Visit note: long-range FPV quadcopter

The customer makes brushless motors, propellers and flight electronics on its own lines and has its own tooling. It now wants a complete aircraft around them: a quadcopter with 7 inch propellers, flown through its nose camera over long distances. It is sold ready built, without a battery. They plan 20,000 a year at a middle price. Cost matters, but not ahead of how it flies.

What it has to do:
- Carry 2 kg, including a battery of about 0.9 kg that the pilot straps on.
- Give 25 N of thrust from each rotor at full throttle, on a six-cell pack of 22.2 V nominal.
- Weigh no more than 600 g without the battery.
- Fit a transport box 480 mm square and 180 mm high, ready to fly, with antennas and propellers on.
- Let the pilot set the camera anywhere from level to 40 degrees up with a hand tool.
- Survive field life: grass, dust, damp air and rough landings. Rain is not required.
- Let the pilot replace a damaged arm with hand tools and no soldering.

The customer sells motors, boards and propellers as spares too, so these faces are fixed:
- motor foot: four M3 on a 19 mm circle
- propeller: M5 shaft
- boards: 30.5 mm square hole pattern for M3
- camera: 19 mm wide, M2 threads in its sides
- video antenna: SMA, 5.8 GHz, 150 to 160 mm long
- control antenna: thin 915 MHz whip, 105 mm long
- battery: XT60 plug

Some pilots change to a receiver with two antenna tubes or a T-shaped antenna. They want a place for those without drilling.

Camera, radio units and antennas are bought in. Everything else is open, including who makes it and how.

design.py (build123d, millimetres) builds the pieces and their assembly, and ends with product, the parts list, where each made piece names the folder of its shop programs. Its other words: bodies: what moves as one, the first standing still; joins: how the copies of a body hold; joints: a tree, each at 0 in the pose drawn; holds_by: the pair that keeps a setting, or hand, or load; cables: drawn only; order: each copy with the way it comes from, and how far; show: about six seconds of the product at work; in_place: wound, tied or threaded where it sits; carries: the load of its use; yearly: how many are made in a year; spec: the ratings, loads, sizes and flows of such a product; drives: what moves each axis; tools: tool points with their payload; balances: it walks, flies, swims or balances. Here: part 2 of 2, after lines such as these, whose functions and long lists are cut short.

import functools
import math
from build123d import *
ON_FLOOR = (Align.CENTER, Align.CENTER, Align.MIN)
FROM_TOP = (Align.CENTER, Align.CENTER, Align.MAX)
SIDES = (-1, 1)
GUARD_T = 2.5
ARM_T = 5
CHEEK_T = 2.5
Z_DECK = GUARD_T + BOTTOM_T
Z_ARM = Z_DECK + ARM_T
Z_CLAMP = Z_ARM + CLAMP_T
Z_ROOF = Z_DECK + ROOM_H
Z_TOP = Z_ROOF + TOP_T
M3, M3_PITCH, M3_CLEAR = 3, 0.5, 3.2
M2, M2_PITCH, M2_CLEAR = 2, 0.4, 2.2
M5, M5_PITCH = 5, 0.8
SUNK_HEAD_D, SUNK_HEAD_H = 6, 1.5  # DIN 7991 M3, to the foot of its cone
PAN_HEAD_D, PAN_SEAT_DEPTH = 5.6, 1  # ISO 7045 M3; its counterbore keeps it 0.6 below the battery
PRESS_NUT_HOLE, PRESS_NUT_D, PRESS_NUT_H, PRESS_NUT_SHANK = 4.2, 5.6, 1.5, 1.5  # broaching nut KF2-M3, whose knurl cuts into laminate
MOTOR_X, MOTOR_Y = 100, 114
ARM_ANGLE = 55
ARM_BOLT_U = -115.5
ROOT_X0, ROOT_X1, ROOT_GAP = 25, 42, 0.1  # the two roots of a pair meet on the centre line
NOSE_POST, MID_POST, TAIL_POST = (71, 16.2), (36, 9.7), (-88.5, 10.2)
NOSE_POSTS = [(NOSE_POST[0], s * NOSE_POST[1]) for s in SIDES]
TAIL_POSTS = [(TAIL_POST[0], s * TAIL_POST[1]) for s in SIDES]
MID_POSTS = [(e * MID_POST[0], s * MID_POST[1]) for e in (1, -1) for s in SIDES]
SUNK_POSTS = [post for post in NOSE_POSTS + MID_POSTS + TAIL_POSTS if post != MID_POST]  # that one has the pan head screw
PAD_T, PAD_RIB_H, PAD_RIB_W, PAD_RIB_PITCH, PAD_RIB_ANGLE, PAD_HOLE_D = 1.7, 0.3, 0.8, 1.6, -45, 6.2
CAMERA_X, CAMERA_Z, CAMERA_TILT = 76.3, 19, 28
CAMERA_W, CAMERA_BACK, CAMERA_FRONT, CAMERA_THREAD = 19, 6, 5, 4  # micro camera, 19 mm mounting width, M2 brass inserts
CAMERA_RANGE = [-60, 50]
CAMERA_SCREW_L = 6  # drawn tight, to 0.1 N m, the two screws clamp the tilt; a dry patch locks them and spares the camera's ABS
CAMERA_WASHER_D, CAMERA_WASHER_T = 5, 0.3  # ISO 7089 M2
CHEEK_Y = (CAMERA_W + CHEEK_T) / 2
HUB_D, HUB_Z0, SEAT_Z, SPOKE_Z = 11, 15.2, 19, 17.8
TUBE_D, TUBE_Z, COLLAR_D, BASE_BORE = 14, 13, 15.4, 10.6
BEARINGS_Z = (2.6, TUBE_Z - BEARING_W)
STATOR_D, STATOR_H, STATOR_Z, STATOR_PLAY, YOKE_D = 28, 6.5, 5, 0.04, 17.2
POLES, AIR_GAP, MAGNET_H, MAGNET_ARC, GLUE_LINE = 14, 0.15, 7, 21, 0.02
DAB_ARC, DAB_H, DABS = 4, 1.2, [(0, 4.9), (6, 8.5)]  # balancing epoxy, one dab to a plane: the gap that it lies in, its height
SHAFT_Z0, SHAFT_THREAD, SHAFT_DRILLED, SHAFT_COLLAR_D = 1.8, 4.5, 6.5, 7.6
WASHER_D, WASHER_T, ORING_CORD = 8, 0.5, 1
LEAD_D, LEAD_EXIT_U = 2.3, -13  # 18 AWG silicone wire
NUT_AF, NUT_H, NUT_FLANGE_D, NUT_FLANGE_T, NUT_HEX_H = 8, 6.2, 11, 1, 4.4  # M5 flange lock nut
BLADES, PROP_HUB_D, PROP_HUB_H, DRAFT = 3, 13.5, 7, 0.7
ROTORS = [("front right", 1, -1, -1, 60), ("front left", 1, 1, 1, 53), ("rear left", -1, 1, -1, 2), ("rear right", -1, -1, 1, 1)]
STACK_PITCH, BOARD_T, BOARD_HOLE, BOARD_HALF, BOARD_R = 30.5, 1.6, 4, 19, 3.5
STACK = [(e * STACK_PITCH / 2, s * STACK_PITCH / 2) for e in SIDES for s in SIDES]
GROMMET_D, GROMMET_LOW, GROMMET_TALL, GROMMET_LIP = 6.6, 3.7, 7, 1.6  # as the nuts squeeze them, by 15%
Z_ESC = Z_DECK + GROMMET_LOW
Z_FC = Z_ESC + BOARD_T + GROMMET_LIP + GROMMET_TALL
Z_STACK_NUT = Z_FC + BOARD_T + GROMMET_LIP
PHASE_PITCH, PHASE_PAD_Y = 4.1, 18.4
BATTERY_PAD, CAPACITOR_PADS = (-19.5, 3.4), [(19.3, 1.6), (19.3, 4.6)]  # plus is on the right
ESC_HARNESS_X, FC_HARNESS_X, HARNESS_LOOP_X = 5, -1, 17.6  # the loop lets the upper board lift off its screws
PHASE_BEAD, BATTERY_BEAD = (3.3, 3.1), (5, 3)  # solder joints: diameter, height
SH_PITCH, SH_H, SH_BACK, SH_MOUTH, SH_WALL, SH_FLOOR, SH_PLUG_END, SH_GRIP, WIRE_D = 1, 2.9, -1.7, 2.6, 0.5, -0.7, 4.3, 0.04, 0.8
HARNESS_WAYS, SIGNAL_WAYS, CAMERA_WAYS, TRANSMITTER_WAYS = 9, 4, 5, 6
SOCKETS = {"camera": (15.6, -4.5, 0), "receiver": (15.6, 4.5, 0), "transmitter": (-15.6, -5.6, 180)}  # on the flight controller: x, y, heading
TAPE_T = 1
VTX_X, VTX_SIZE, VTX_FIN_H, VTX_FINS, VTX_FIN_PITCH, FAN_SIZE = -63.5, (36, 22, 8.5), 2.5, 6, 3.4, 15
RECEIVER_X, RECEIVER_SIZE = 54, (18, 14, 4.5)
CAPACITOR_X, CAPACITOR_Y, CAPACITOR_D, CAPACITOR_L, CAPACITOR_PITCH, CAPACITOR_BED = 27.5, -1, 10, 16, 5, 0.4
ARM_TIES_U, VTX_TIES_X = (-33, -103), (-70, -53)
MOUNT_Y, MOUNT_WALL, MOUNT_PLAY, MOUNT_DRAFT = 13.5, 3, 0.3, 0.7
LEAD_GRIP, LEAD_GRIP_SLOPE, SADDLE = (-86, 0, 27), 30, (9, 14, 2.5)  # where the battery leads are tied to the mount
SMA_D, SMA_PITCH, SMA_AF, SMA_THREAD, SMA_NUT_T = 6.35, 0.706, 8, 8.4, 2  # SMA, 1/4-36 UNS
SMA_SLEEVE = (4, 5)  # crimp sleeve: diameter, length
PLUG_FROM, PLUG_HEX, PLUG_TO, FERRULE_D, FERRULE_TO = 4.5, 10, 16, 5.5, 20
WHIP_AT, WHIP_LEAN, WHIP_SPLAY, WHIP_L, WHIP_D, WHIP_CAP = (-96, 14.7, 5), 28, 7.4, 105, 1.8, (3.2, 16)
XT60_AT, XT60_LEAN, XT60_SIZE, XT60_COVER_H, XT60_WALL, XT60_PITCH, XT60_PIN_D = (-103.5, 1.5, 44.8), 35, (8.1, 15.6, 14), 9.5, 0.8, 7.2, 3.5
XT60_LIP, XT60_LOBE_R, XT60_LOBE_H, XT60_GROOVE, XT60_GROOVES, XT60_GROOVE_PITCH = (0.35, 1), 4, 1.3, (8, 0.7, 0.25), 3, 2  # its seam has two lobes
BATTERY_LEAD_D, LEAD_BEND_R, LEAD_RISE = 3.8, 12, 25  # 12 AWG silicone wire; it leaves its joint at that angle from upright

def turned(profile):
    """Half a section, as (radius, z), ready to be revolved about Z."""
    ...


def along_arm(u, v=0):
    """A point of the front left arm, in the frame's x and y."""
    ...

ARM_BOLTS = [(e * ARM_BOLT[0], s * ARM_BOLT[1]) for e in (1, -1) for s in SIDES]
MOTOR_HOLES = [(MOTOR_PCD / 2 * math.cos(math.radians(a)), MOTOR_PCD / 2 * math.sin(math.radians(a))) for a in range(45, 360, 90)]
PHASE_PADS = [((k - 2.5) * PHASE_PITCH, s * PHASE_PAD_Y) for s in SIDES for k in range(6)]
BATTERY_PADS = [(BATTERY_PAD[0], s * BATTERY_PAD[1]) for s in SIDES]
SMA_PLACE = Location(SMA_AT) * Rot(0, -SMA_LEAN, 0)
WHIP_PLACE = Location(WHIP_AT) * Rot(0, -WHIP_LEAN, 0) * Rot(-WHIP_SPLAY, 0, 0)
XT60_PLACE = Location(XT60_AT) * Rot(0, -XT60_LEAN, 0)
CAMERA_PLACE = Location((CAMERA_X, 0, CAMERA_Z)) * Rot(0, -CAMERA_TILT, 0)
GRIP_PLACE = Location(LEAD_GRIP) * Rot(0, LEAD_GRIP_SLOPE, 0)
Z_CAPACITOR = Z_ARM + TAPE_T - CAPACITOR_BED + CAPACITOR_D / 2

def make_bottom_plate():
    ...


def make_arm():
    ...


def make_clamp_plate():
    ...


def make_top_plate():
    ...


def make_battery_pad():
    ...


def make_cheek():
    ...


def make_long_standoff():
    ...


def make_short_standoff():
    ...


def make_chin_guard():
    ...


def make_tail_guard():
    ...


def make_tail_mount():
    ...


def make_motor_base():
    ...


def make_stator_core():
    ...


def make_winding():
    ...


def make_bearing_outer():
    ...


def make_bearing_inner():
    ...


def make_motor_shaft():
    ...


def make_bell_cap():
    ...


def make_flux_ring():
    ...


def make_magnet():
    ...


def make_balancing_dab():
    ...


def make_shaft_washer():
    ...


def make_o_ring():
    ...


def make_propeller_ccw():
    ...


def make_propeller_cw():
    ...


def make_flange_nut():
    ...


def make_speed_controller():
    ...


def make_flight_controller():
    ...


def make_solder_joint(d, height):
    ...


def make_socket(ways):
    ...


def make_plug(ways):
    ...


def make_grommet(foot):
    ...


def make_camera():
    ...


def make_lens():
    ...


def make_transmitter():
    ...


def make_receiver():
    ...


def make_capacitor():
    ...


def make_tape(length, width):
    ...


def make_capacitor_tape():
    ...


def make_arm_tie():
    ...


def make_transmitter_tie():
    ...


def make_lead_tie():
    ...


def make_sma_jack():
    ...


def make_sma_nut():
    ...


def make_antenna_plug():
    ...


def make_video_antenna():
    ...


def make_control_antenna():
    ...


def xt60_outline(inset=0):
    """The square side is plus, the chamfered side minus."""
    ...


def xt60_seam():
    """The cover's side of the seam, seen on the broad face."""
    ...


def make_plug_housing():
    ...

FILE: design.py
def make_plug_cover():
    with BuildPart() as cover:
        extrude(xt60_outline(XT60_WALL / 2), XT60_COVER_H + XT60_LOBE_R)
        extrude(xt60_seam(), XT60_SIZE[0], both=True, mode=Mode.INTERSECT)
        with BuildSketch(*[Plane.YZ.offset(s * (XT60_SIZE[0] - XT60_WALL) / 2) for s in SIDES]):
            with Locations((-0.8, XT60_COVER_H / 2 + 1)):
                with GridLocations(0, XT60_GROOVE_PITCH, 1, XT60_GROOVES):
                    SlotOverall(*XT60_GROOVE[:2])
        extrude(amount=XT60_GROOVE[2], both=True, mode=Mode.SUBTRACT)
        with GridLocations(0, XT60_PITCH, 1, 2):
            Hole(BATTERY_LEAD_D / 2 + 0.1)
    return cover.part


def make_plug_pin():
    with BuildPart() as pin:
        with Locations((0, 0, XT60_COVER_H / 2)):
            Cylinder(XT60_PIN_D / 2, XT60_COVER_H / 2 + XT60_SIZE[2] - 1, align=ON_FLOOR)
        fillet(pin.edges().group_by(Axis.Z)[-1], 1)
    return pin.part


# ---------------------------------------------------------------- standard parts

def screw(d, length, head, socket):
    """A screw whose head, given as (radius, z), bears on z = 0; socket is across flats and depth."""
    with BuildPart() as part:
        revolve(turned([(0, -length), (d / 2 - 0.3, -length), (d / 2, 0.3 - length), *head, (0, head[-1][1])]), Axis.Z)
        with BuildSketch(Plane.XY.offset(head[-1][1])):
            if socket:
                RegularPolygon(socket[0] / 2, 6, major_radius=False)
            else:
                Rectangle(3, 0.7)
                Rectangle(0.7, 3)
        extrude(amount=-(socket[1] if socket else 1.5), mode=Mode.SUBTRACT)
    return part.part


def make_button_screw(length):
    return screw(M3, length, [(M3 / 2, 0), (2.85, 0), (2.85, 0.3), (2.5, 0.9), (1.9, 1.4), (1.3, 1.65)], (2, 1.1))


def make_sunk_screw(length):
    return screw(M3, length, [(M3 / 2, -SUNK_HEAD_H), (SUNK_HEAD_D / 2, 0)], (2, 1.2))


def make_pan_screw():
    return screw(M3, 6, [(M3 / 2, 0), (PAN_HEAD_D / 2, 0), (PAN_HEAD_D / 2, 1.1), (2.4, 1.9), (1.6, 2.4)], None)


def make_camera_screw():
    return screw(M2, CAMERA_SCREW_L, [(M2 / 2, 0), (1.9, 0), (1.9, 1.8), (1.7, 2)], (1.5, 1))


def make_camera_washer():
    with BuildPart() as washer:
        Cylinder(CAMERA_WASHER_D / 2, CAMERA_WASHER_T, align=ON_FLOOR)
        Hole(M2_CLEAR / 2)
    return washer.part


def make_press_nut():
    with BuildPart() as nut:
        Cylinder(PRESS_NUT_D / 2, PRESS_NUT_H, align=ON_FLOOR)
        Cylinder(PRESS_NUT_HOLE / 2, PRESS_NUT_SHANK, align=FROM_TOP)
        Hole(M3 / 2)
    return nut.part


def make_stack_nut():
    with BuildPart() as nut:
        with BuildSketch():
            RegularPolygon(2.75, 6, major_radius=False)
        extrude(amount=2.4)
        with Locations((0, 0, 2.4)):
            Cone(2.6, 2.2, 1.6, align=ON_FLOOR)  # crown with the nylon insert
        Hole(M3 / 2)
    return nut.part


# ---------------------------------------------------------------- places

def arm_heading(end, side):
    return math.degrees(math.atan2(side * math.sin(math.radians(ARM_ANGLE)), end * math.cos(math.radians(ARM_ANGLE))))


MOTORS = [Location((e * MOTOR_X, s * MOTOR_Y, Z_ARM), arm_heading(e, s)) for _, e, s, _, _ in ROTORS]
BELLS = [Location((e * MOTOR_X, s * MOTOR_Y, Z_ARM), angle) for _, e, s, _, angle in ROTORS]
# The same arm serves all four corners; two of them are turned over
ARMS = [m * (Pos(0, 0, -ARM_T) if e == s else Rot(180, 0, 0)) for m, (_, e, s, _, _) in zip(MOTORS, ROTORS)]
TIE_HEADS = [(0, 0), (180, 180), (180, 180), (180, 180)]  # the side of each arm on which the heads of its ties lie
UPWARD = Rot(180, 0, 0)
CAMERA_PIVOTS = [Location((CAMERA_X, s * (CHEEK_Y + CHEEK_T / 2), CAMERA_Z)) * Rot(-90 * s, 0, 0) for s in SIDES]
HARNESS_ENDS = [Location((ESC_HARNESS_X, 0, Z_ESC + BOARD_T)), Location((FC_HARNESS_X, 0, Z_FC)) * UPWARD]
SIGNAL_ENDS = {name: Location((x, y, Z_FC + BOARD_T), heading) for name, (x, y, heading) in SOCKETS.items()}

if __name__ == "__main__":
    arm, clamp_plate, cheek = make_arm(), make_clamp_plate(), make_cheek()
    long_standoff, short_standoff = make_long_standoff(), make_short_standoff()
    base, core, winding = make_motor_base(), make_stator_core(), make_winding()
    outer_ring, inner_ring = make_bearing_outer(), make_bearing_inner()
    shaft, cap, flux_ring, magnet = make_motor_shaft(), make_bell_cap(), make_flux_ring(), make_magnet()
    washer, o_ring, flange_nut, dab = make_shaft_washer(), make_o_ring(), make_flange_nut(), make_balancing_dab()
    button = {length: make_button_screw(length) for length in (4, 8, 12, 16, 25)}
    top_screw, guard_screw, camera_screw = make_sunk_screw(8), make_sunk_screw(10), make_camera_screw()
    press_nut, stack_nut, camera_washer = make_press_nut(), make_stack_nut(), make_camera_washer()
    low_grommet, tall_grommet = make_grommet(GROMMET_LOW), make_grommet(GROMMET_TALL)
    phase_bead, battery_bead = make_solder_joint(*PHASE_BEAD), make_solder_joint(*BATTERY_BEAD)
    socket, plug = ({ways: make(ways) for ways in (HARNESS_WAYS, SIGNAL_WAYS, CAMERA_WAYS, TRANSMITTER_WAYS)} for make in (make_socket, make_plug))
    arm_tie, transmitter_tie, plug_pin = make_arm_tie(), make_transmitter_tie(), make_plug_pin()

    assembly = Compound(children=[
        Location((0, 0, GUARD_T)) * make_bottom_plate(),  # Bottom plate-1
        *[at * arm for at in ARMS],  # Arm
        *[Location((0, 0, Z_ARM), turn) * clamp_plate for turn in (0, 180)],  # Clamp plate
        *[Location((x, y, Z_CLAMP)) * press_nut for x, y in ARM_BOLTS],  # Press nut
        *[Location((x, y, GUARD_T)) * UPWARD * button[12] for x, y in ARM_BOLTS],  # Arm screw
        *[Location((x, y, GUARD_T)) * UPWARD * button[16] for x, y in MID_POSTS],  # Root screw
        *[Location((x, y, Z_CLAMP)) * short_standoff for x, y in MID_POSTS],  # Short standoff
        *[Location((x, y, Z_DECK)) * long_standoff for x, y in NOSE_POSTS + TAIL_POSTS],  # Long standoff
        Location((0, 0, 0)) * make_chin_guard(),  # Chin guard-1
        Location((0, 0, 0)) * make_tail_guard(),  # Tail guard-1
        *[Location((x, y, 0)) * UPWARD * guard_screw for x, y in NOSE_POSTS + TAIL_POSTS],  # Guard screw
        *[Location((0, s * CHEEK_Y + CHEEK_T / 2, Z_DECK)) * Rot(90, 0, 0) * cheek for s in SIDES],  # Cheek
        Location((0, 0, Z_ROOF)) * make_top_plate(),  # Top plate-1
        *[Location((x, y, Z_TOP)) * top_screw for x, y in SUNK_POSTS],  # Top screw
        Location((*MID_POST, Z_TOP - PAN_SEAT_DEPTH)) * make_pan_screw(),  # Pan head screw-1
        Location((0, 0, Z_TOP)) * make_battery_pad(),  # Battery pad-1
        Location((0, 0, 0)) * make_tail_mount(),  # Tail mount-1
        *[m * base for m in MOTORS],  # Motor base
        *[m * Pos(x, y, -ARM_T) * UPWARD * button[8] for m in MOTORS for x, y in MOTOR_HOLES],  # Motor screw
        *[m * Pos(0, 0, STATOR_Z) * core for m in MOTORS],  # Stator core
        *[m * Pos(0, 0, STATOR_Z) * winding for m in MOTORS],  # Stator winding
        *[m * Pos(0, 0, z) * outer_ring for m in MOTORS for z in BEARINGS_Z],  # Bearing outer ring
        *[m * Pos(0, 0, z) * inner_ring for m in MOTORS for z in BEARINGS_Z],  # Bearing inner ring
        *[b * shaft for b in BELLS],  # Motor shaft
        *[b * cap for b in BELLS],  # Bell cap
        *[b * flux_ring for b in BELLS],  # Flux ring
        *[b * Rot(0, 0, k * 360 / POLES - MAGNET_ARC / 2) * magnet for b in BELLS for k in range(POLES)],  # Magnet
        *[b * Location((0, 0, z), (k + 0.5) * 360 / POLES - DAB_ARC / 2) * dab for b in BELLS for k, z in DABS],  # Balancing epoxy
        *[b * Pos(0, 0, (SHAFT_Z0 + BEARINGS_Z[0]) / 2) * o_ring for b in BELLS],  # O-ring
        *[b * Pos(0, 0, SHAFT_Z0 - WASHER_T) * washer for b in BELLS],  # Shaft washer
        *[b * Pos(0, 0, SHAFT_Z0 - WASHER_T) * UPWARD * button[4] for b in BELLS],  # Shaft screw
        *[b * Pos(0, 0, SEAT_Z) * make_propeller_cw() for b in BELLS[0::2]],  # Propeller CW
        *[b * Pos(0, 0, SEAT_Z) * make_propeller_ccw() for b in BELLS[1::2]],  # Propeller CCW
        *[b * Pos(0, 0, SEAT_Z + PROP_HUB_H) * flange_nut for b in BELLS[:3]],  # Propeller nut
        BELLS[3] * Pos(0, 0, SEAT_Z + PROP_HUB_H) * flange_nut,  # Black propeller nut-1
        *[Location((x, y, GUARD_T)) * UPWARD * button[25] for x, y in STACK],  # Stack screw
        *[Location((x, y, Z_DECK)) * low_grommet for x, y in STACK],  # Low grommet
        Location((0, 0, Z_ESC)) * make_speed_controller(),  # Speed controller-1
        *[Location((x, y, Z_FC - GROMMET_TALL)) * tall_grommet for x, y in STACK],  # Tall grommet
        Location((0, 0, Z_FC)) * make_flight_controller(),  # Flight controller-1
        *[Location((x, y, Z_STACK_NUT)) * stack_nut for x, y in STACK],  # Stack nut
        *[Location((x, y, Z_ESC + BOARD_T)) * phase_bead for x, y in PHASE_PADS],  # Phase solder joint
        *[Location((x, y, Z_ESC + BOARD_T)) * battery_bead for x, y in BATTERY_PADS],  # Battery solder joint
        *[at * socket[HARNESS_WAYS] for at in HARNESS_ENDS],  # Harness socket
        *[at * plug[HARNESS_WAYS] for at in HARNESS_ENDS],  # Harness plug
        SIGNAL_ENDS["receiver"] * socket[SIGNAL_WAYS],  # Signal socket-1
        SIGNAL_ENDS["receiver"] * plug[SIGNAL_WAYS],  # Signal plug-1
        SIGNAL_ENDS["camera"] * socket[CAMERA_WAYS],  # Video socket-1
        SIGNAL_ENDS["camera"] * plug[CAMERA_WAYS],  # Video plug-1
        SIGNAL_ENDS["transmitter"] * socket[TRANSMITTER_WAYS],  # Transmitter socket-1
        SIGNAL_ENDS["transmitter"] * plug[TRANSMITTER_WAYS],  # Transmitter plug-1
        CAMERA_PLACE * make_camera(),  # Camera-1
        CAMERA_PLACE * make_lens(),  # Camera lens-1
        *[at * camera_washer for at in CAMERA_PIVOTS],  # Camera washer
        *[at * Pos(0, 0, CAMERA_WASHER_T) * camera_screw for at in CAMERA_PIVOTS],  # Camera screw
        Location((VTX_X, 0, Z_DECK)) * make_tape(VTX_SIZE[0] - 6, VTX_SIZE[1] - 4),  # Transmitter tape-1
        Location((VTX_X, 0, Z_DECK + TAPE_T)) * make_transmitter(),  # Video transmitter-1
        *[Location((x, 0, GUARD_T)) * transmitter_tie for x in VTX_TIES_X],  # Transmitter tie
        Location((RECEIVER_X, 0, Z_DECK)) * make_tape(RECEIVER_SIZE[0] - 2, RECEIVER_SIZE[1] - 3),  # Receiver tape-1
        Location((RECEIVER_X, 0, Z_DECK + TAPE_T)) * make_receiver(),  # Receiver-1
        Location((CAPACITOR_X, CAPACITOR_Y, Z_ARM)) * make_capacitor_tape(),  # Capacitor tape-1
        Location((CAPACITOR_X, CAPACITOR_Y, Z_CAPACITOR)) * Rot(90, 0, 0) * make_capacitor(),  # Capacitor-1
        *[m * Pos(u, 0, -ARM_T) * Rot(0, 0, turn) * arm_tie for m, turns in zip(MOTORS, TIE_HEADS) for u, turn in zip(ARM_TIES_U, turns)],  # Arm tie
        GRIP_PLACE * make_lead_tie(),  # Lead tie-1
        SMA_PLACE * make_sma_jack(),  # SMA jack-1
        SMA_PLACE * make_sma_nut(),  # SMA nut-1
        SMA_PLACE * make_antenna_plug(),  # Antenna plug-1
        SMA_PLACE * make_video_antenna(),  # Video antenna-1
        WHIP_PLACE * make_control_antenna(),  # Control antenna-1
        XT60_PLACE * make_plug_housing(),  # Battery plug-1
        XT60_PLACE * make_plug_cover(),  # Battery plug cover-1
        *[XT60_PLACE * Pos(0, s * XT60_PITCH / 2, 0) * plug_pin for s in SIDES],  # Battery plug pin
    ])


# ---------------------------------------------------------------- wiring
# The ways of the wires inside the body, and the camera's slack for its tilt

RED, BLACK, YELLOW, WHITE, BLUE, GREEN = "#c8281e plastic", "black rubber", "#e3c24a plastic", "white plastic", "#3558a8 plastic", "#3f8f4f plastic"


def cable(d, finish, points, leaves=None, enters=None, last="frame"):
    """A cable that runs smoothly through the points, with its directions at the ends; its last point rides on the body named."""
    points = [Vector(p) for p in points]
    legs = [(b - a).normalized() for a, b in zip(points, points[1:])]
    ways = [Vector(leaves or legs[0]), *(Vector(a.X + b.X, a.Y + b.Y, (a.Z + b.Z) * (a.Z * b.Z > 0)) for a, b in zip(legs, legs[1:])),
            Vector(enters or legs[-1])]
    bodies = ["frame"] * len(legs) + [last]
    return {"d": d, "finish": finish, "through": [[body, list(p), list(w.normalized())] for body, p, w in zip(bodies, points, ways)]}


def loom(colours, socket, points, enters, last="frame"):
    """Wires side by side, from the plug in a socket along the points."""
    points = [(socket * Pos(SH_PLUG_END, 0, SH_H / 2)).position, *map(Vector, points)]
    return [cable(WIRE_D, colour, [p + (0, (k - (len(colours) - 1) / 2) * SH_PITCH, 0) for p in points], Plane(socket).x_dir, enters, last)
            for k, colour in enumerate(colours)]


def motor_lead(end, side, k):
    """Along the arm, over the clamp plate, round the grommet and onto its pad from inside; k = 0 is nearest the grommet.
    The third lead rides on the other two there, clear of the battery joints and the capacitor."""
    v, lying, inside = (1 - k) * LEAD_D, Z_ARM + LEAD_D / 2, Z_ESC + BOARD_T + 2.8
    lane, lift = (k, 0) if k < 2 else (0.6, 0.92 * LEAD_D)
    corner, turn, pad = STACK_PITCH / 2, 4.8 + lane * LEAD_D, (2.5 - k) * PHASE_PITCH
    way = [(*along_arm(u, v), lying) for u in (LEAD_EXIT_U, ARM_TIES_U[0], ARM_TIES_U[1] + 8, ARM_TIES_U[1])]
    way += [(*along_arm(ARM_BOLT_U + 4.5, v), Z_CLAMP + 2.4), (*along_arm(ARM_BOLT_U - 2, v), Z_CLAMP + 3.8 + lift),
            (ROOT_X0, 14.8 - 1.15 * lane * LEAD_D, Z_CLAMP + 2 + 1.1 * lift)]
    way += [(corner + turn * math.cos(math.radians(a)), corner + turn * math.sin(math.radians(a)), inside + lift) for a in (-65, -110)]
    way += [(pad + 5.5, 8.8, inside + lift / 2)] * (k == 2)
    way += [(pad + 0.4 + 0.6 * k, 13.8 - k, inside), (pad, PHASE_PAD_Y - PHASE_BEAD[0] / 2, Z_ESC + BOARD_T + PHASE_BEAD[1] / 2)]
    return cable(LEAD_D, BLACK, [(end * x, side * y, z) for x, y, z in way])


def battery_lead(side, finish):
    """From the plug over the saddle, then in an arch over the clamp plate, through its notch and down into the joint."""
    pin = [(XT60_PLACE * Pos(0, side * XT60_PITCH / 2, z)).position for z in (XT60_COVER_H / 2, 0)]
    saddle = [(GRIP_PLACE * Pos(s * SADDLE[0] / 2, side * BATTERY_LEAD_D / 2, 0)).position for s in (-1, 0, 1)]
    joint, rise = Vector(BATTERY_PAD[0] - 0.5, side * BATTERY_PAD[1], Z_ESC + BOARD_T + BATTERY_BEAD[1] / 1.5), math.radians(LEAD_RISE)
    arch = [joint + Vector(math.cos(a) - math.cos(rise), 0, math.sin(a) - math.sin(rise)) * LEAD_BEND_R for a in (math.pi / 2, (math.pi / 2 + rise) / 2, rise)]
    return cable(BATTERY_LEAD_D, finish, [*pin, *saddle, (-72, side * 2.2, 21.3), (-55, side * 2.6, 19.4), (-38, side * BATTERY_PAD[1], arch[0].Z), *arch],
                 enters=(math.sin(rise), 0, -math.cos(rise)))


MOTOR_LEADS = [motor_lead(e, s, k) for _, e, s, _, _ in ROTORS for k in range(3)]
BATTERY_LEADS = [battery_lead(-1, RED), battery_lead(1, BLACK)]
# The capacitor's own legs, in sleeves
CAPACITOR_LEADS = [cable(WIRE_D, finish, [(CAPACITOR_X, CAPACITOR_Y + CAPACITOR_L / 2, Z_CAPACITOR + side * CAPACITOR_PITCH / 2), *way, (*pad, Z_ESC + BOARD_T)], (0, 1, 0), (0, 0, -1))
                   for finish, side, pad, way in ((RED, 1, CAPACITOR_PADS[0], [(25, 9.4, 17.2), (22, 7, 16.2), (20, 2.6, 13.6)]),
                                                  (BLACK, -1, CAPACITOR_PADS[1], [(25, 9.4, 12.6), (21, 6.4, 12.4)]))]
HARNESS_Z = (Z_ESC + BOARD_T + SH_H / 2, Z_FC - SH_H / 2)
HARNESS_BEND_X = HARNESS_LOOP_X - (HARNESS_Z[1] - HARNESS_Z[0]) / 2
HARNESS = loom([RED, RED, BLACK, BLACK, YELLOW, WHITE, WHITE, WHITE, WHITE], HARNESS_ENDS[0],
               [(HARNESS_BEND_X, 0, HARNESS_Z[0]), (HARNESS_LOOP_X, 0, sum(HARNESS_Z) / 2), (HARNESS_BEND_X, 0, HARNESS_Z[1]),
                (FC_HARNESS_X + SH_PLUG_END, 0, HARNESS_Z[1])], (-1, 0, 0))
CAMERA_WIRES = loom([RED, BLACK, YELLOW, WHITE, BLACK], SIGNAL_ENDS["camera"],
                    [(CAPACITOR_X, -3.8, 23.5), (39, -3.3, 27), (46.5, -2.6, 20), (53, -2.2, 11.4), (63, -1.5, 12), (CAMERA_PLACE * Pos(-CAMERA_BACK, 0, 0)).position], Plane(CAMERA_PLACE).x_dir, "camera")
RECEIVER_WIRES = loom([RED, BLACK, GREEN, BLUE], SIGNAL_ENDS["receiver"],
                      [(CAPACITOR_X, 3.5, 22), (40, 2, 20), (RECEIVER_X - 6, 2, Z_DECK + TAPE_T + RECEIVER_SIZE[2])], (0, 0, -1))
VTX_BACK, Z_VTX_LEADS = VTX_X - VTX_SIZE[0] / 2, Z_DECK + TAPE_T + 3
TRANSMITTER_WIRES = loom([YELLOW, RED, RED, BLACK, BLACK, WHITE], SIGNAL_ENDS["transmitter"],
                         [(-36, -3.8, 22.5), (-46, -7, 22.3), (-60, -8.5, 18.5), (-72, -6, 17), (-81, -2.2, 16.2), (-85.5, -2.2, 12.3), (VTX_BACK, -2.2, Z_VTX_LEADS)], (1, 0, 0))
VIDEO_COAX = cable(1.8, "#b98d5c plastic", [(VTX_BACK, 2.5, Z_VTX_LEADS), (-92, 2.5, 10.5), (-106, 1, 12), (SMA_PLACE * Pos(0, 0, -MOUNT_WALL - SMA_SLEEVE[1])).position],
                   (-1, 0, 0), Plane(SMA_PLACE).z_dir)
CONTROL_COAX = cable(1.1, BLACK, [(RECEIVER_X + 4, 4.5, Z_DECK + TAPE_T + RECEIVER_SIZE[2]), (52, 4.5, 23), (36, 4.5, 28.6), (-36, 4.5, 28.6), (-60, 9, 26),
                                  (-78, 15.5, 15), (-86, 18.3, 5.5), (-91.5, 17, 1.6), WHIP_AT], (0, 0, 1), Plane(WHIP_PLACE).z_dir)


# ---------------------------------------------------------------- product

def copies(name, count, first=1):
    return [f"{name}-{k}" for k in range(first, first + count)]


def of_motor(name, n, count=1):
    return copies(name, count, n * count + 1)


def made(folder, material, finish, **more):
    return {"folder": folder, "material": material, "finish": finish, **more}


def bought(name, material, finish, grams, **more):
    return {"bought": name, "material": material, "finish": finish, "grams": grams, **more}


def thread(male, d, pitch, start, end):
    return {"male": male, "d": d, "pitch": pitch, "from": list(start), "to": list(end)}


def put(names, way=(0, 0, 1), travel=30):
    return {"put": [names] if isinstance(names, str) else names, "from": list(way), "travel": travel}


DOWN = (0, 0, -1)
PROPELLERS = ["Propeller CW-1", "Propeller CCW-1", "Propeller CW-2", "Propeller CCW-2"]
PROPELLER_NUTS = [*copies("Propeller nut", 3), "Black propeller nut-1"]
TOP_SCREWS = [*copies("Top screw", 3), "Pan head screw-1", *copies("Top screw", 4, 4)]
TOP_POSTS = [*copies("Long standoff", 2), *copies("Short standoff", 4), *copies("Long standoff", 2, 3)]
SOLDER_JOINTS = [*copies("Phase solder joint", 12), *copies("Battery solder joint", 2)]
TOP_SOCKETS = ["Signal socket-1", "Video socket-1", "Transmitter socket-1"]
SMA_AXIS, WHIP_AXIS = Plane(SMA_PLACE).z_dir, Plane(WHIP_PLACE).z_dir


def rotor_copies(n):
    singles = [f"{name}-{n + 1}" for name in ("Bell cap", "Motor shaft", "Flux ring", "O-ring", "Shaft washer", "Shaft screw")]
    return [*singles, *of_motor("Magnet", n, POLES), *of_motor("Balancing epoxy", n, 2), *of_motor("Bearing inner ring", n, 2), PROPELLERS[n], PROPELLER_NUTS[n]]


def motor_joins(n):
    base, cap, shaft, ring, core = (f"{name}-{n + 1}" for name in ("Motor base", "Bell cap", "Motor shaft", "Flux ring", "Stator core"))
    return [[core, base, "glue"], [shaft, cap, "press"], [ring, cap, "press"], [ring, cap, "glue"],  # the ring is pressed on with retaining compound
            [f"Shaft screw-{n + 1}", shaft, "glue"], *([screw, base, "glue"] for screw in of_motor("Motor screw", n, 4)),  # thread lock
            *([bearing, base, "press"] for bearing in of_motor("Bearing outer ring", n, 2)),
            *([part, ring, "glue"] for part in of_motor("Magnet", n, POLES) + of_motor("Balancing epoxy", n, 2))]


def motor_steps(n):
    k, (lower, upper) = n + 1, zip(of_motor("Bearing outer ring", n, 2), of_motor("Bearing inner ring", n, 2))
    bell = [{"put": [f"Bell cap-{k}"]}, put(f"Motor shaft-{k}", DOWN, 25), put(f"Flux ring-{k}", DOWN, 15), put(of_motor("Magnet", n, POLES), DOWN, 15),
            put(of_motor("Balancing epoxy", n, 2), DOWN, 15)]  # the bell is spun on its journal and balanced in two planes, to 3 mg at the ring
    motor = [{"put": [f"Motor base-{k}"]}, put(list(lower), DOWN, 10), put(list(upper), travel=10), put([f"Stator core-{k}", f"Stator winding-{k}"], travel=15),
             put(f"@bell {k}", travel=20), put(f"O-ring-{k}", DOWN, 8), put(f"Shaft washer-{k}", DOWN, 8), put(f"Shaft screw-{k}", DOWN, 10)]
    return [{"group": f"bell {k}", "steps": bell}, {"group": f"motor {k}", "steps": motor}, put(f"@motor {k}", travel=10), put(of_motor("Motor screw", n, 4), DOWN, 12)]


PLATE, ARM_PLATE = "phenolic laminate", "aluminium 7075-T6"
PLATE_FINISH, ARM_FINISH = "#2b2c30 plastic", "#2b2c30 aluminium"
FLEXIBLE = "TPU"  # 95 Shore A, for the guards and the tail mount
PROP_MATERIAL = "PA6-GF30"  # glass-filled nylon bears the 25 MPa of pull and bending at a blade's root for life, and fills its thin edges
BEARING = "ball bearing MR126ZZ C3 6 x 12 x 4"
STATOR = "wound stator 2806.5, 12 slots, for a brushless motor 1300 KV 25 V 42 A"
CAMERA = "FPV micro camera 19 mm, 1200 lines, 5 V 0.6 W"
ANTENNA = "pagoda antenna 5.8 GHz, 150 mm, with SMA plug"
PLUG = "battery plug XT60H male, 60 A"
M3_THREAD = lambda length: [thread(True, M3, M3_PITCH, (0, 0, -SUNK_HEAD_H), (0, 0, -length))]
M5_THREAD = [thread(False, M5, M5_PITCH, (0, 0, 0), (0, 0, NUT_H))]
RPM, THRUST = 21500, 25  # of one rotor at full throttle; N

product = {
    "name": "Quadcopter, 7 inch",
    "yearly": 20000,
    "pieces": {
        "Bottom plate": made("bottom_plate", ARM_PLATE, ARM_FINISH),
        "Arm": made("arm", ARM_PLATE, ARM_FINISH),
        "Clamp plate": made("clamp_plate", PLATE, PLATE_FINISH),
        "Top plate": made("top_plate", PLATE, "#3a3c42 plastic"),
        "Cheek": made("cheek", PLATE, PLATE_FINISH),
        "Battery pad": made("battery_pad", "rubber EPDM", "black rubber"),
        "Long standoff": made("long_standoff", "aluminium 6061-T6", "#a9bcc8 aluminium"),
        "Short standoff": made("short_standoff", "aluminium 6061-T6", "#a9bcc8 aluminium"),
        "Chin guard": made("chin_guard", FLEXIBLE, "black plastic"),
        "Tail guard": made("tail_guard", FLEXIBLE, "black plastic"),
        "Tail mount": made("tail_mount", FLEXIBLE, "black plastic"),
        "Motor base": made("motor_base", "aluminium 7075-T6", "aluminium"),
        "Bell cap": made("bell_cap", "aluminium 7075-T6", "aluminium"),
        "Flux ring": made("flux_ring", "mild steel S235", "#2b2c30 paint"),
        "Motor shaft": made("motor_shaft", "stainless steel 420", "stainless steel"),
        "Propeller CW": made("propeller_cw", PROP_MATERIAL, "#35373c plastic"),
        "Propeller CCW": made("propeller_ccw", PROP_MATERIAL, "#35373c plastic"),
        "Speed controller": made("speed_controller", "FR4", "black plastic"),
        "Flight controller": made("flight_controller", "FR4", "black plastic"),
        "Stator core": bought(STATOR, "electrical steel M270-35A", "#2f3a33 paint", 12),
        "Stator winding": bought(STATOR, "copper", "#7a2c1c paint", 7),
        "Magnet": bought("arc magnet N52H 7 x 5.4 x 1", "neodymium", "nickel", 0.29),
        "Balancing epoxy": bought("balancing epoxy putty, a dab", "resin", "#3558a8 plastic", 0.003),

        "Bearing outer ring": bought(BEARING, "bearing steel 100Cr6", "steel", 1.2),
        "Bearing inner ring": bought(BEARING, "bearing steel 100Cr6", "steel", 0.5),
        "O-ring": {"bought": "ORING 6x1"},
        "Shaft washer": bought("washer 3.2 x 8 x 0.5", "brass C260", "brass", 0.2),
        "Shaft screw": {"bought": "ISO7380 M3x4"},
        "Propeller nut": bought("flange lock nut M5 with nylon insert", "steel", "zinc steel", 1.8, threads=M5_THREAD),
        "Black propeller nut": bought("flange lock nut M5 with nylon insert, black", "steel", "blackened steel", 1.8, threads=M5_THREAD),
        "Motor screw": {"bought": "ISO7380 M3x8", "finish": "blackened steel"},
        "Arm screw": {"bought": "ISO7380 M3x12", "finish": "blackened steel"},
        "Root screw": {"bought": "ISO7380 M3x16", "finish": "blackened steel"},
        "Stack screw": {"bought": "ISO7380 M3x25", "finish": "blackened steel"},
        "Guard screw": bought("countersunk socket screw DIN 7991 M3 x 10", "steel", "blackened steel", 0.6, threads=M3_THREAD(10)),
        "Top screw": bought("countersunk socket screw DIN 7991 M3 x 8, gold", "steel", "brass", 0.5, threads=M3_THREAD(8)),
        "Pan head screw": {"bought": "ISO7045 M3x6", "finish": "zinc steel"},
        "Camera screw": bought("socket cap screw ISO 4762 M2 x 6 with a nylon locking patch", "steel", "blackened steel", 0.3,
                               threads=[thread(True, M2, M2_PITCH, (0, 0, 0), (0, 0, -CAMERA_SCREW_L))]),
        "Camera washer": {"bought": "ISO7089 M2", "finish": "blackened steel"},
        "Press nut": bought("broaching nut M3 for laminate, KF2-M3, knurled", "steel", "blackened steel", 0.3,
                            threads=[thread(False, M3, M3_PITCH, (0, 0, PRESS_NUT_H), (0, 0, -PRESS_NUT_SHANK))]),
        "Stack nut": {"bought": "ISO10511 M3", "finish": "zinc steel"},
        "Low grommet": bought("damping grommet M3, 8 long when free", "silicone", "#9a55d0 plastic", 0.2),
        "Tall grommet": bought("damping grommet M3, 12 long when free", "silicone", "#9a55d0 plastic", 0.3),
        "Phase solder joint": bought("solder SAC305, a joint for 18 AWG", "tin", "nickel", 0.15),
        "Battery solder joint": bought("solder SAC305, a joint for 12 AWG", "tin", "nickel", 0.35),
        "Harness socket": bought("socket JST SM09B-SRSS-TB, 9 ways", "PA6", "#e6e2d6 plastic", 0.2),
        "Harness plug": bought("plug JST SHR-09V-S, 9 ways", "PA6", "white plastic", 0.1),
        "Signal socket": bought("socket JST SM04B-SRSS-TB, 4 ways", "PA6", "#e6e2d6 plastic", 0.1),
        "Signal plug": bought("plug JST SHR-04V-S, 4 ways", "PA6", "white plastic", 0.05),
        "Video socket": bought("socket JST SM05B-SRSS-TB, 5 ways", "PA6", "#e6e2d6 plastic", 0.12),
        "Video plug": bought("plug JST SHR-05V-S, 5 ways", "PA6", "white plastic", 0.06),
        "Transmitter socket": bought("socket JST SM06B-SRSS-TB, 6 ways", "PA6", "#e6e2d6 plastic", 0.15),
        "Transmitter plug": bought("plug JST SHR-06V-S, 6 ways", "PA6", "white plastic", 0.07),
        "Camera": bought(CAMERA, "ABS", "black plastic", 7,
                         threads=[thread(False, M2, M2_PITCH, (0, s * CAMERA_W / 2, 0), (0, s * (CAMERA_W / 2 - CAMERA_THREAD), 0)) for s in SIDES]),
        "Camera lens": bought(CAMERA, "glass", "#141c20 paint", 0.2),
        "Video transmitter": bought("video transmitter 5.8 GHz 2.5 W output, 9 V, with heat sink and fan", "aluminium 6061-T6", "#a3161e paint", 16),
        "Receiver": bought("control receiver 915 MHz, 5 V 0.5 W, sleeved", "FR4", "#b8601c plastic", 2),
        "Capacitor": bought("hybrid polymer electrolytic capacitor 470 uF 35 V, 10 x 16, 11 milliohms", "aluminium", "#3d5670 plastic", 2),
        "Transmitter tape": bought("double-sided foam tape 30 x 18 x 1", "foam", "black rubber", 0.2),
        "Receiver tape": bought("double-sided foam tape 16 x 11 x 1", "foam", "black rubber", 0.1),
        "Capacitor tape": bought("double-sided foam tape 5 x 12 x 1", "foam", "black rubber", 0.1),
        "Arm tie": bought("cable tie 2.5 x 100", "PA6", "black plastic", 0.2, flexible=True),
        "Transmitter tie": bought("cable tie 2.5 x 150", "PA6", "black plastic", 0.3, flexible=True),
        "Lead tie": bought("cable tie 2.5 x 100", "PA6", "black plastic", 0.2, flexible=True),
        "SMA jack": bought("SMA bulkhead jack on a coaxial pigtail", "brass C360", "brass", 3, threads=[thread(True, SMA_D, SMA_PITCH, (0, 0, -MOUNT_WALL), (0, 0, SMA_THREAD))]),
        "SMA nut": bought("SMA nut 1/4-36", "brass C360", "brass", 0.4, threads=[thread(False, SMA_D, SMA_PITCH, (0, 0, 0), (0, 0, SMA_NUT_T))]),
        "Antenna plug": bought(ANTENNA, "brass C360", "nickel", 3, threads=[thread(False, SMA_D, SMA_PITCH, (0, 0, PLUG_FROM), (0, 0, SMA_THREAD))]),
        "Video antenna": bought(ANTENNA, "ABS", "black plastic", 9),
        "Control antenna": bought("whip antenna 915 MHz, sleeved", "PVC", "black plastic", 1.5),
        "Battery plug": bought(PLUG, "PA6", "#f5c518 plastic", 1.2),
        "Battery plug cover": bought(PLUG, "PA6", "#4b515b plastic", 0.8),
        "Battery plug pin": bought(PLUG, "brass C360", "brass", 1.2),
    },
    "bodies": {"frame": [], **{f"{r[0]} rotor": rotor_copies(n) for n, r in enumerate(ROTORS)}, "camera": ["Camera-1", "Camera lens-1", *copies("Camera screw", 2)]},
    "joins": [
        *(join for n in range(4) for join in motor_joins(n)),
        *([f"Press nut-{k + 1}", f"Clamp plate-{k // 2 + 1}", "press"] for k in range(4)),
        # Glue on a screw is medium-strength thread lock, which a key undoes
        *([f"{screw}-{k}", f"{nut}-{k}", "glue"] for screw, nut in (("Arm screw", "Press nut"), ("Root screw", "Short standoff"), ("Guard screw", "Long standoff"))
          for k in range(1, 5)),
        *([screw, post, "glue"] for screw, post in zip(TOP_SCREWS, TOP_POSTS)),
        *([part, "Speed controller-1", "solder"] for part in [*SOLDER_JOINTS, "Harness socket-1"]),
        *([part, "Flight controller-1", "solder"] for part in ["Harness socket-2", *TOP_SOCKETS]),
        # The plugs hold by friction and are pulled out by hand
        *([f"{kind} plug-{k + 1}", f"{kind} socket-{k + 1}", "press"] for kind, count in (("Harness", 2), ("Signal", 1), ("Video", 1), ("Transmitter", 1)) for k in range(count)),
        ["Battery pad-1", "Top plate-1", "glue"],
        ["Transmitter tape-1", "Bottom plate-1", "glue"], ["Video transmitter-1", "Transmitter tape-1", "glue"],
        ["Receiver tape-1", "Bottom plate-1", "glue"], ["Receiver-1", "Receiver tape-1", "glue"],
        *(["Capacitor tape-1", arm, "glue"] for arm in copies("Arm", 2)), ["Capacitor-1", "Capacitor tape-1", "glue"],
        ["Control antenna-1", "Tail mount-1", "glue"],  # flexible cyanoacrylate on primer, in a groove that closes over it
        *([f"Arm tie-{k + 1}", f"Arm-{k // 2 + 1}", "tie"] for k in range(8)),
        *([tie, "Video transmitter-1", "tie"] for tie in copies("Transmitter tie", 2)),
        ["Lead tie-1", "Tail mount-1", "tie"],
    ],
    "joints": [
        *({"name": name, "type": "hinge", "on": "frame", "moves": f"{name} rotor", "at": [e * MOTOR_X, s * MOTOR_Y, Z_ARM + TUBE_Z], "axis": [0, 0, hand]}
          for name, e, s, hand, _ in ROTORS),
        {"name": "camera tilt", "type": "hinge", "on": "frame", "moves": "camera", "at": [CAMERA_X, 0, CAMERA_Z], "axis": [0, -1, 0],
         "range": CAMERA_RANGE, "holds_by": ["Cheek-1", "Camera-1"]},  # from stop to stop; 0 to 40 degrees above level are flown
    ],
    # Direct drive: 7.3 N mm an ampere, so 19 A rated and 42 A peak; a hover with the full payload takes 0.08 N m
    "drives": [{"joint": r[0], "by": [f"Stator core-{n + 1}", f"Flux ring-{n + 1}"], "rated": 0.14, "peak": 0.3, "speed": RPM * 6, "brake": False} for n, r in enumerate(ROTORS)],
    "tools": [{"on": "Battery pad-1", "at": [0, 0, Z_TOP + PAD_T + PAD_RIB_H], "payload_kg": 2}],
    "carries": [{"on": ["Battery pad-1"], "newtons": 80}],
    "balances": True,
    # Battery rail: a six-cell pack on the XT60 plug, 22.2 V (25.2 V full), 9 A in a hover with the pack and 168 A for a moment, by BATTERY_LEADS to the
    #   speed controller; CAPACITOR_LEADS put 470 uF across it, and a 26 V suppressor diode on each board clamps it for the 36 and 40 V parts.
    #   HARNESS takes 0.7 A of it, the four throttle signals and the shunt's current signal between the boards.
    # 10 V 0.6 A (step-down) and 3.3 V 0.25 A (linear) on the speed controller feed its gate drivers, processors and shunt amplifier.
    # 9 V 2 A (step-down) on the flight controller feeds the video transmitter and its fan, 1.3 A, by two pairs of TRANSMITTER_WIRES; VIDEO_COAX leads to the antenna.
    # 5 V 2 A (step-down) feeds the camera by CAMERA_WIRES.
    # 4.5 V 1 A, through a diode from 5 V or another from USB, feeds the receiver by RECEIVER_WIRES; CONTROL_COAX leads to the whip.
    # 3.3 V 0.6 A (linear, from 4.5 V) feeds the flight processor, the gyroscope and accelerometer, and the text overlay, all on the board.
    # Each motor has a bridge of six 40 V transistors of 1.4 milliohms (2 when hot) with a gate driver of its own, and three MOTOR_LEADS;
    #   a bridge loses 1.4 W at the rated 19 A, and 7 W for the seconds of the 42 A peak.
    # There are no brakes or encoders: rotor position comes from the back-EMF. The radio's arming switch, or loss of signal, stops the motors.
    # Like its kind it has no fuse, and pulling the plug isolates it.
    "cables": [*MOTOR_LEADS, *BATTERY_LEADS, *CAPACITOR_LEADS, *HARNESS, *CAMERA_WIRES, *RECEIVER_WIRES, *TRANSMITTER_WIRES, VIDEO_COAX, CONTROL_COAX],
    # Leads are soldered and plugged as their units go in; that has no step of its own
    "order": [
        {"put": ["Bottom plate-1"]}, *(put(arm, travel=10) for arm in copies("Arm", 4)),
        *({"group": f"clamp {k}", "steps": [{"put": [f"Clamp plate-{k}"]}, put(copies("Press nut", 2, 2 * k - 1), travel=5)]} for k in (1, 2)),
        put("@clamp 1", travel=10), put("@clamp 2", travel=10),
        put(copies("Arm screw", 4), DOWN, 15), put(copies("Root screw", 4), DOWN, 20), put(copies("Short standoff", 4), travel=10),
        put(["Chin guard-1", "Tail guard-1"], DOWN, 10), put(copies("Guard screw", 4), DOWN, 15), put(copies("Long standoff", 4), travel=10),
        *(step for n in range(4) for step in motor_steps(n)),
        put(copies("Stack screw", 4), DOWN),
        {"group": "speed controller", "steps": [{"put": ["Speed controller-1"]}, put("Harness socket-1", travel=5), put("Harness plug-1", (1, 0, 0), 5),
                                                put(copies("Low grommet", 4), DOWN, 10)]}, put("@speed controller"),
        put(SOLDER_JOINTS, travel=5),  # melted onto the leads in place
        put("Capacitor tape-1"), put("Capacitor-1"),
        {"put": copies("Arm tie", 8), "in_place": "tied"},
        {"group": "flight controller", "steps": [{"put": ["Flight controller-1"]}, put("Harness socket-2", DOWN, 5), put(TOP_SOCKETS, travel=5),
                                                 put("Harness plug-2", (1, 0, 0), 5), put(copies("Tall grommet", 4), DOWN, 12)]},
        put("@flight controller"), put(copies("Stack nut", 4), travel=10),
        put(["Transmitter tape-1", "Receiver tape-1"]), put(["Video transmitter-1", "Receiver-1"]),
        {"put": copies("Transmitter tie", 2), "in_place": "tied"},
        {"group": "camera", "steps": [{"put": ["Camera-1", "Camera lens-1"]}, put("Cheek-1", (0, -1, 0), 10), put("Cheek-2", (0, 1, 0), 10),
                                      *(put(f"Camera {part}-{k}", (0, s, 0), 10) for part in ("washer", "screw") for k, s in enumerate(SIDES, 1))]}, put("@camera"),
        {"group": "tail", "steps": [{"put": ["Tail mount-1"]}, put("SMA jack-1", -SMA_AXIS, 14), put("SMA nut-1", SMA_AXIS, 12), put("Control antenna-1", WHIP_AXIS)]},
        put("@tail"), put(["Antenna plug-1", "Video antenna-1"], SMA_AXIS, 10),
        put(["Signal plug-1", "Video plug-1"], (1, 0, 0), 8), put("Transmitter plug-1", (-1, 0, 0), 5),
        # The battery leads are laid on the tail mount's saddle and tied to it, so that a pull on their plug doesn't reach the board
        put(["Battery plug-1", "Battery plug cover-1", *copies("Battery plug pin", 2)], Plane(XT60_PLACE).z_dir, 10),
        {"put": ["Lead tie-1"], "in_place": "tied"},
        put("Top plate-1", travel=15), put(TOP_SCREWS, travel=10), put("Battery pad-1", travel=10),
        put(PROPELLERS, travel=20), put(PROPELLER_NUTS, travel=12),
    ],
    "show": [
        {"move": {"camera tilt": -CAMERA_TILT}, "seconds": 0.7},
        {"move": {"camera tilt": 10, **{r[0]: 360 for r in ROTORS}}, "seconds": 1.3},
        {"move": {"camera tilt": 0, **{r[0]: 3600 for r in ROTORS}}, "seconds": 4, "steady": True},
    ],
    "spec": {"grams": 500, "volts": 22.2,
             "loads": [{"on": f"Motor base-{n}", "newtons": THRUST, "way": [0, 0, 1]} for n in (1, 3)]},
}
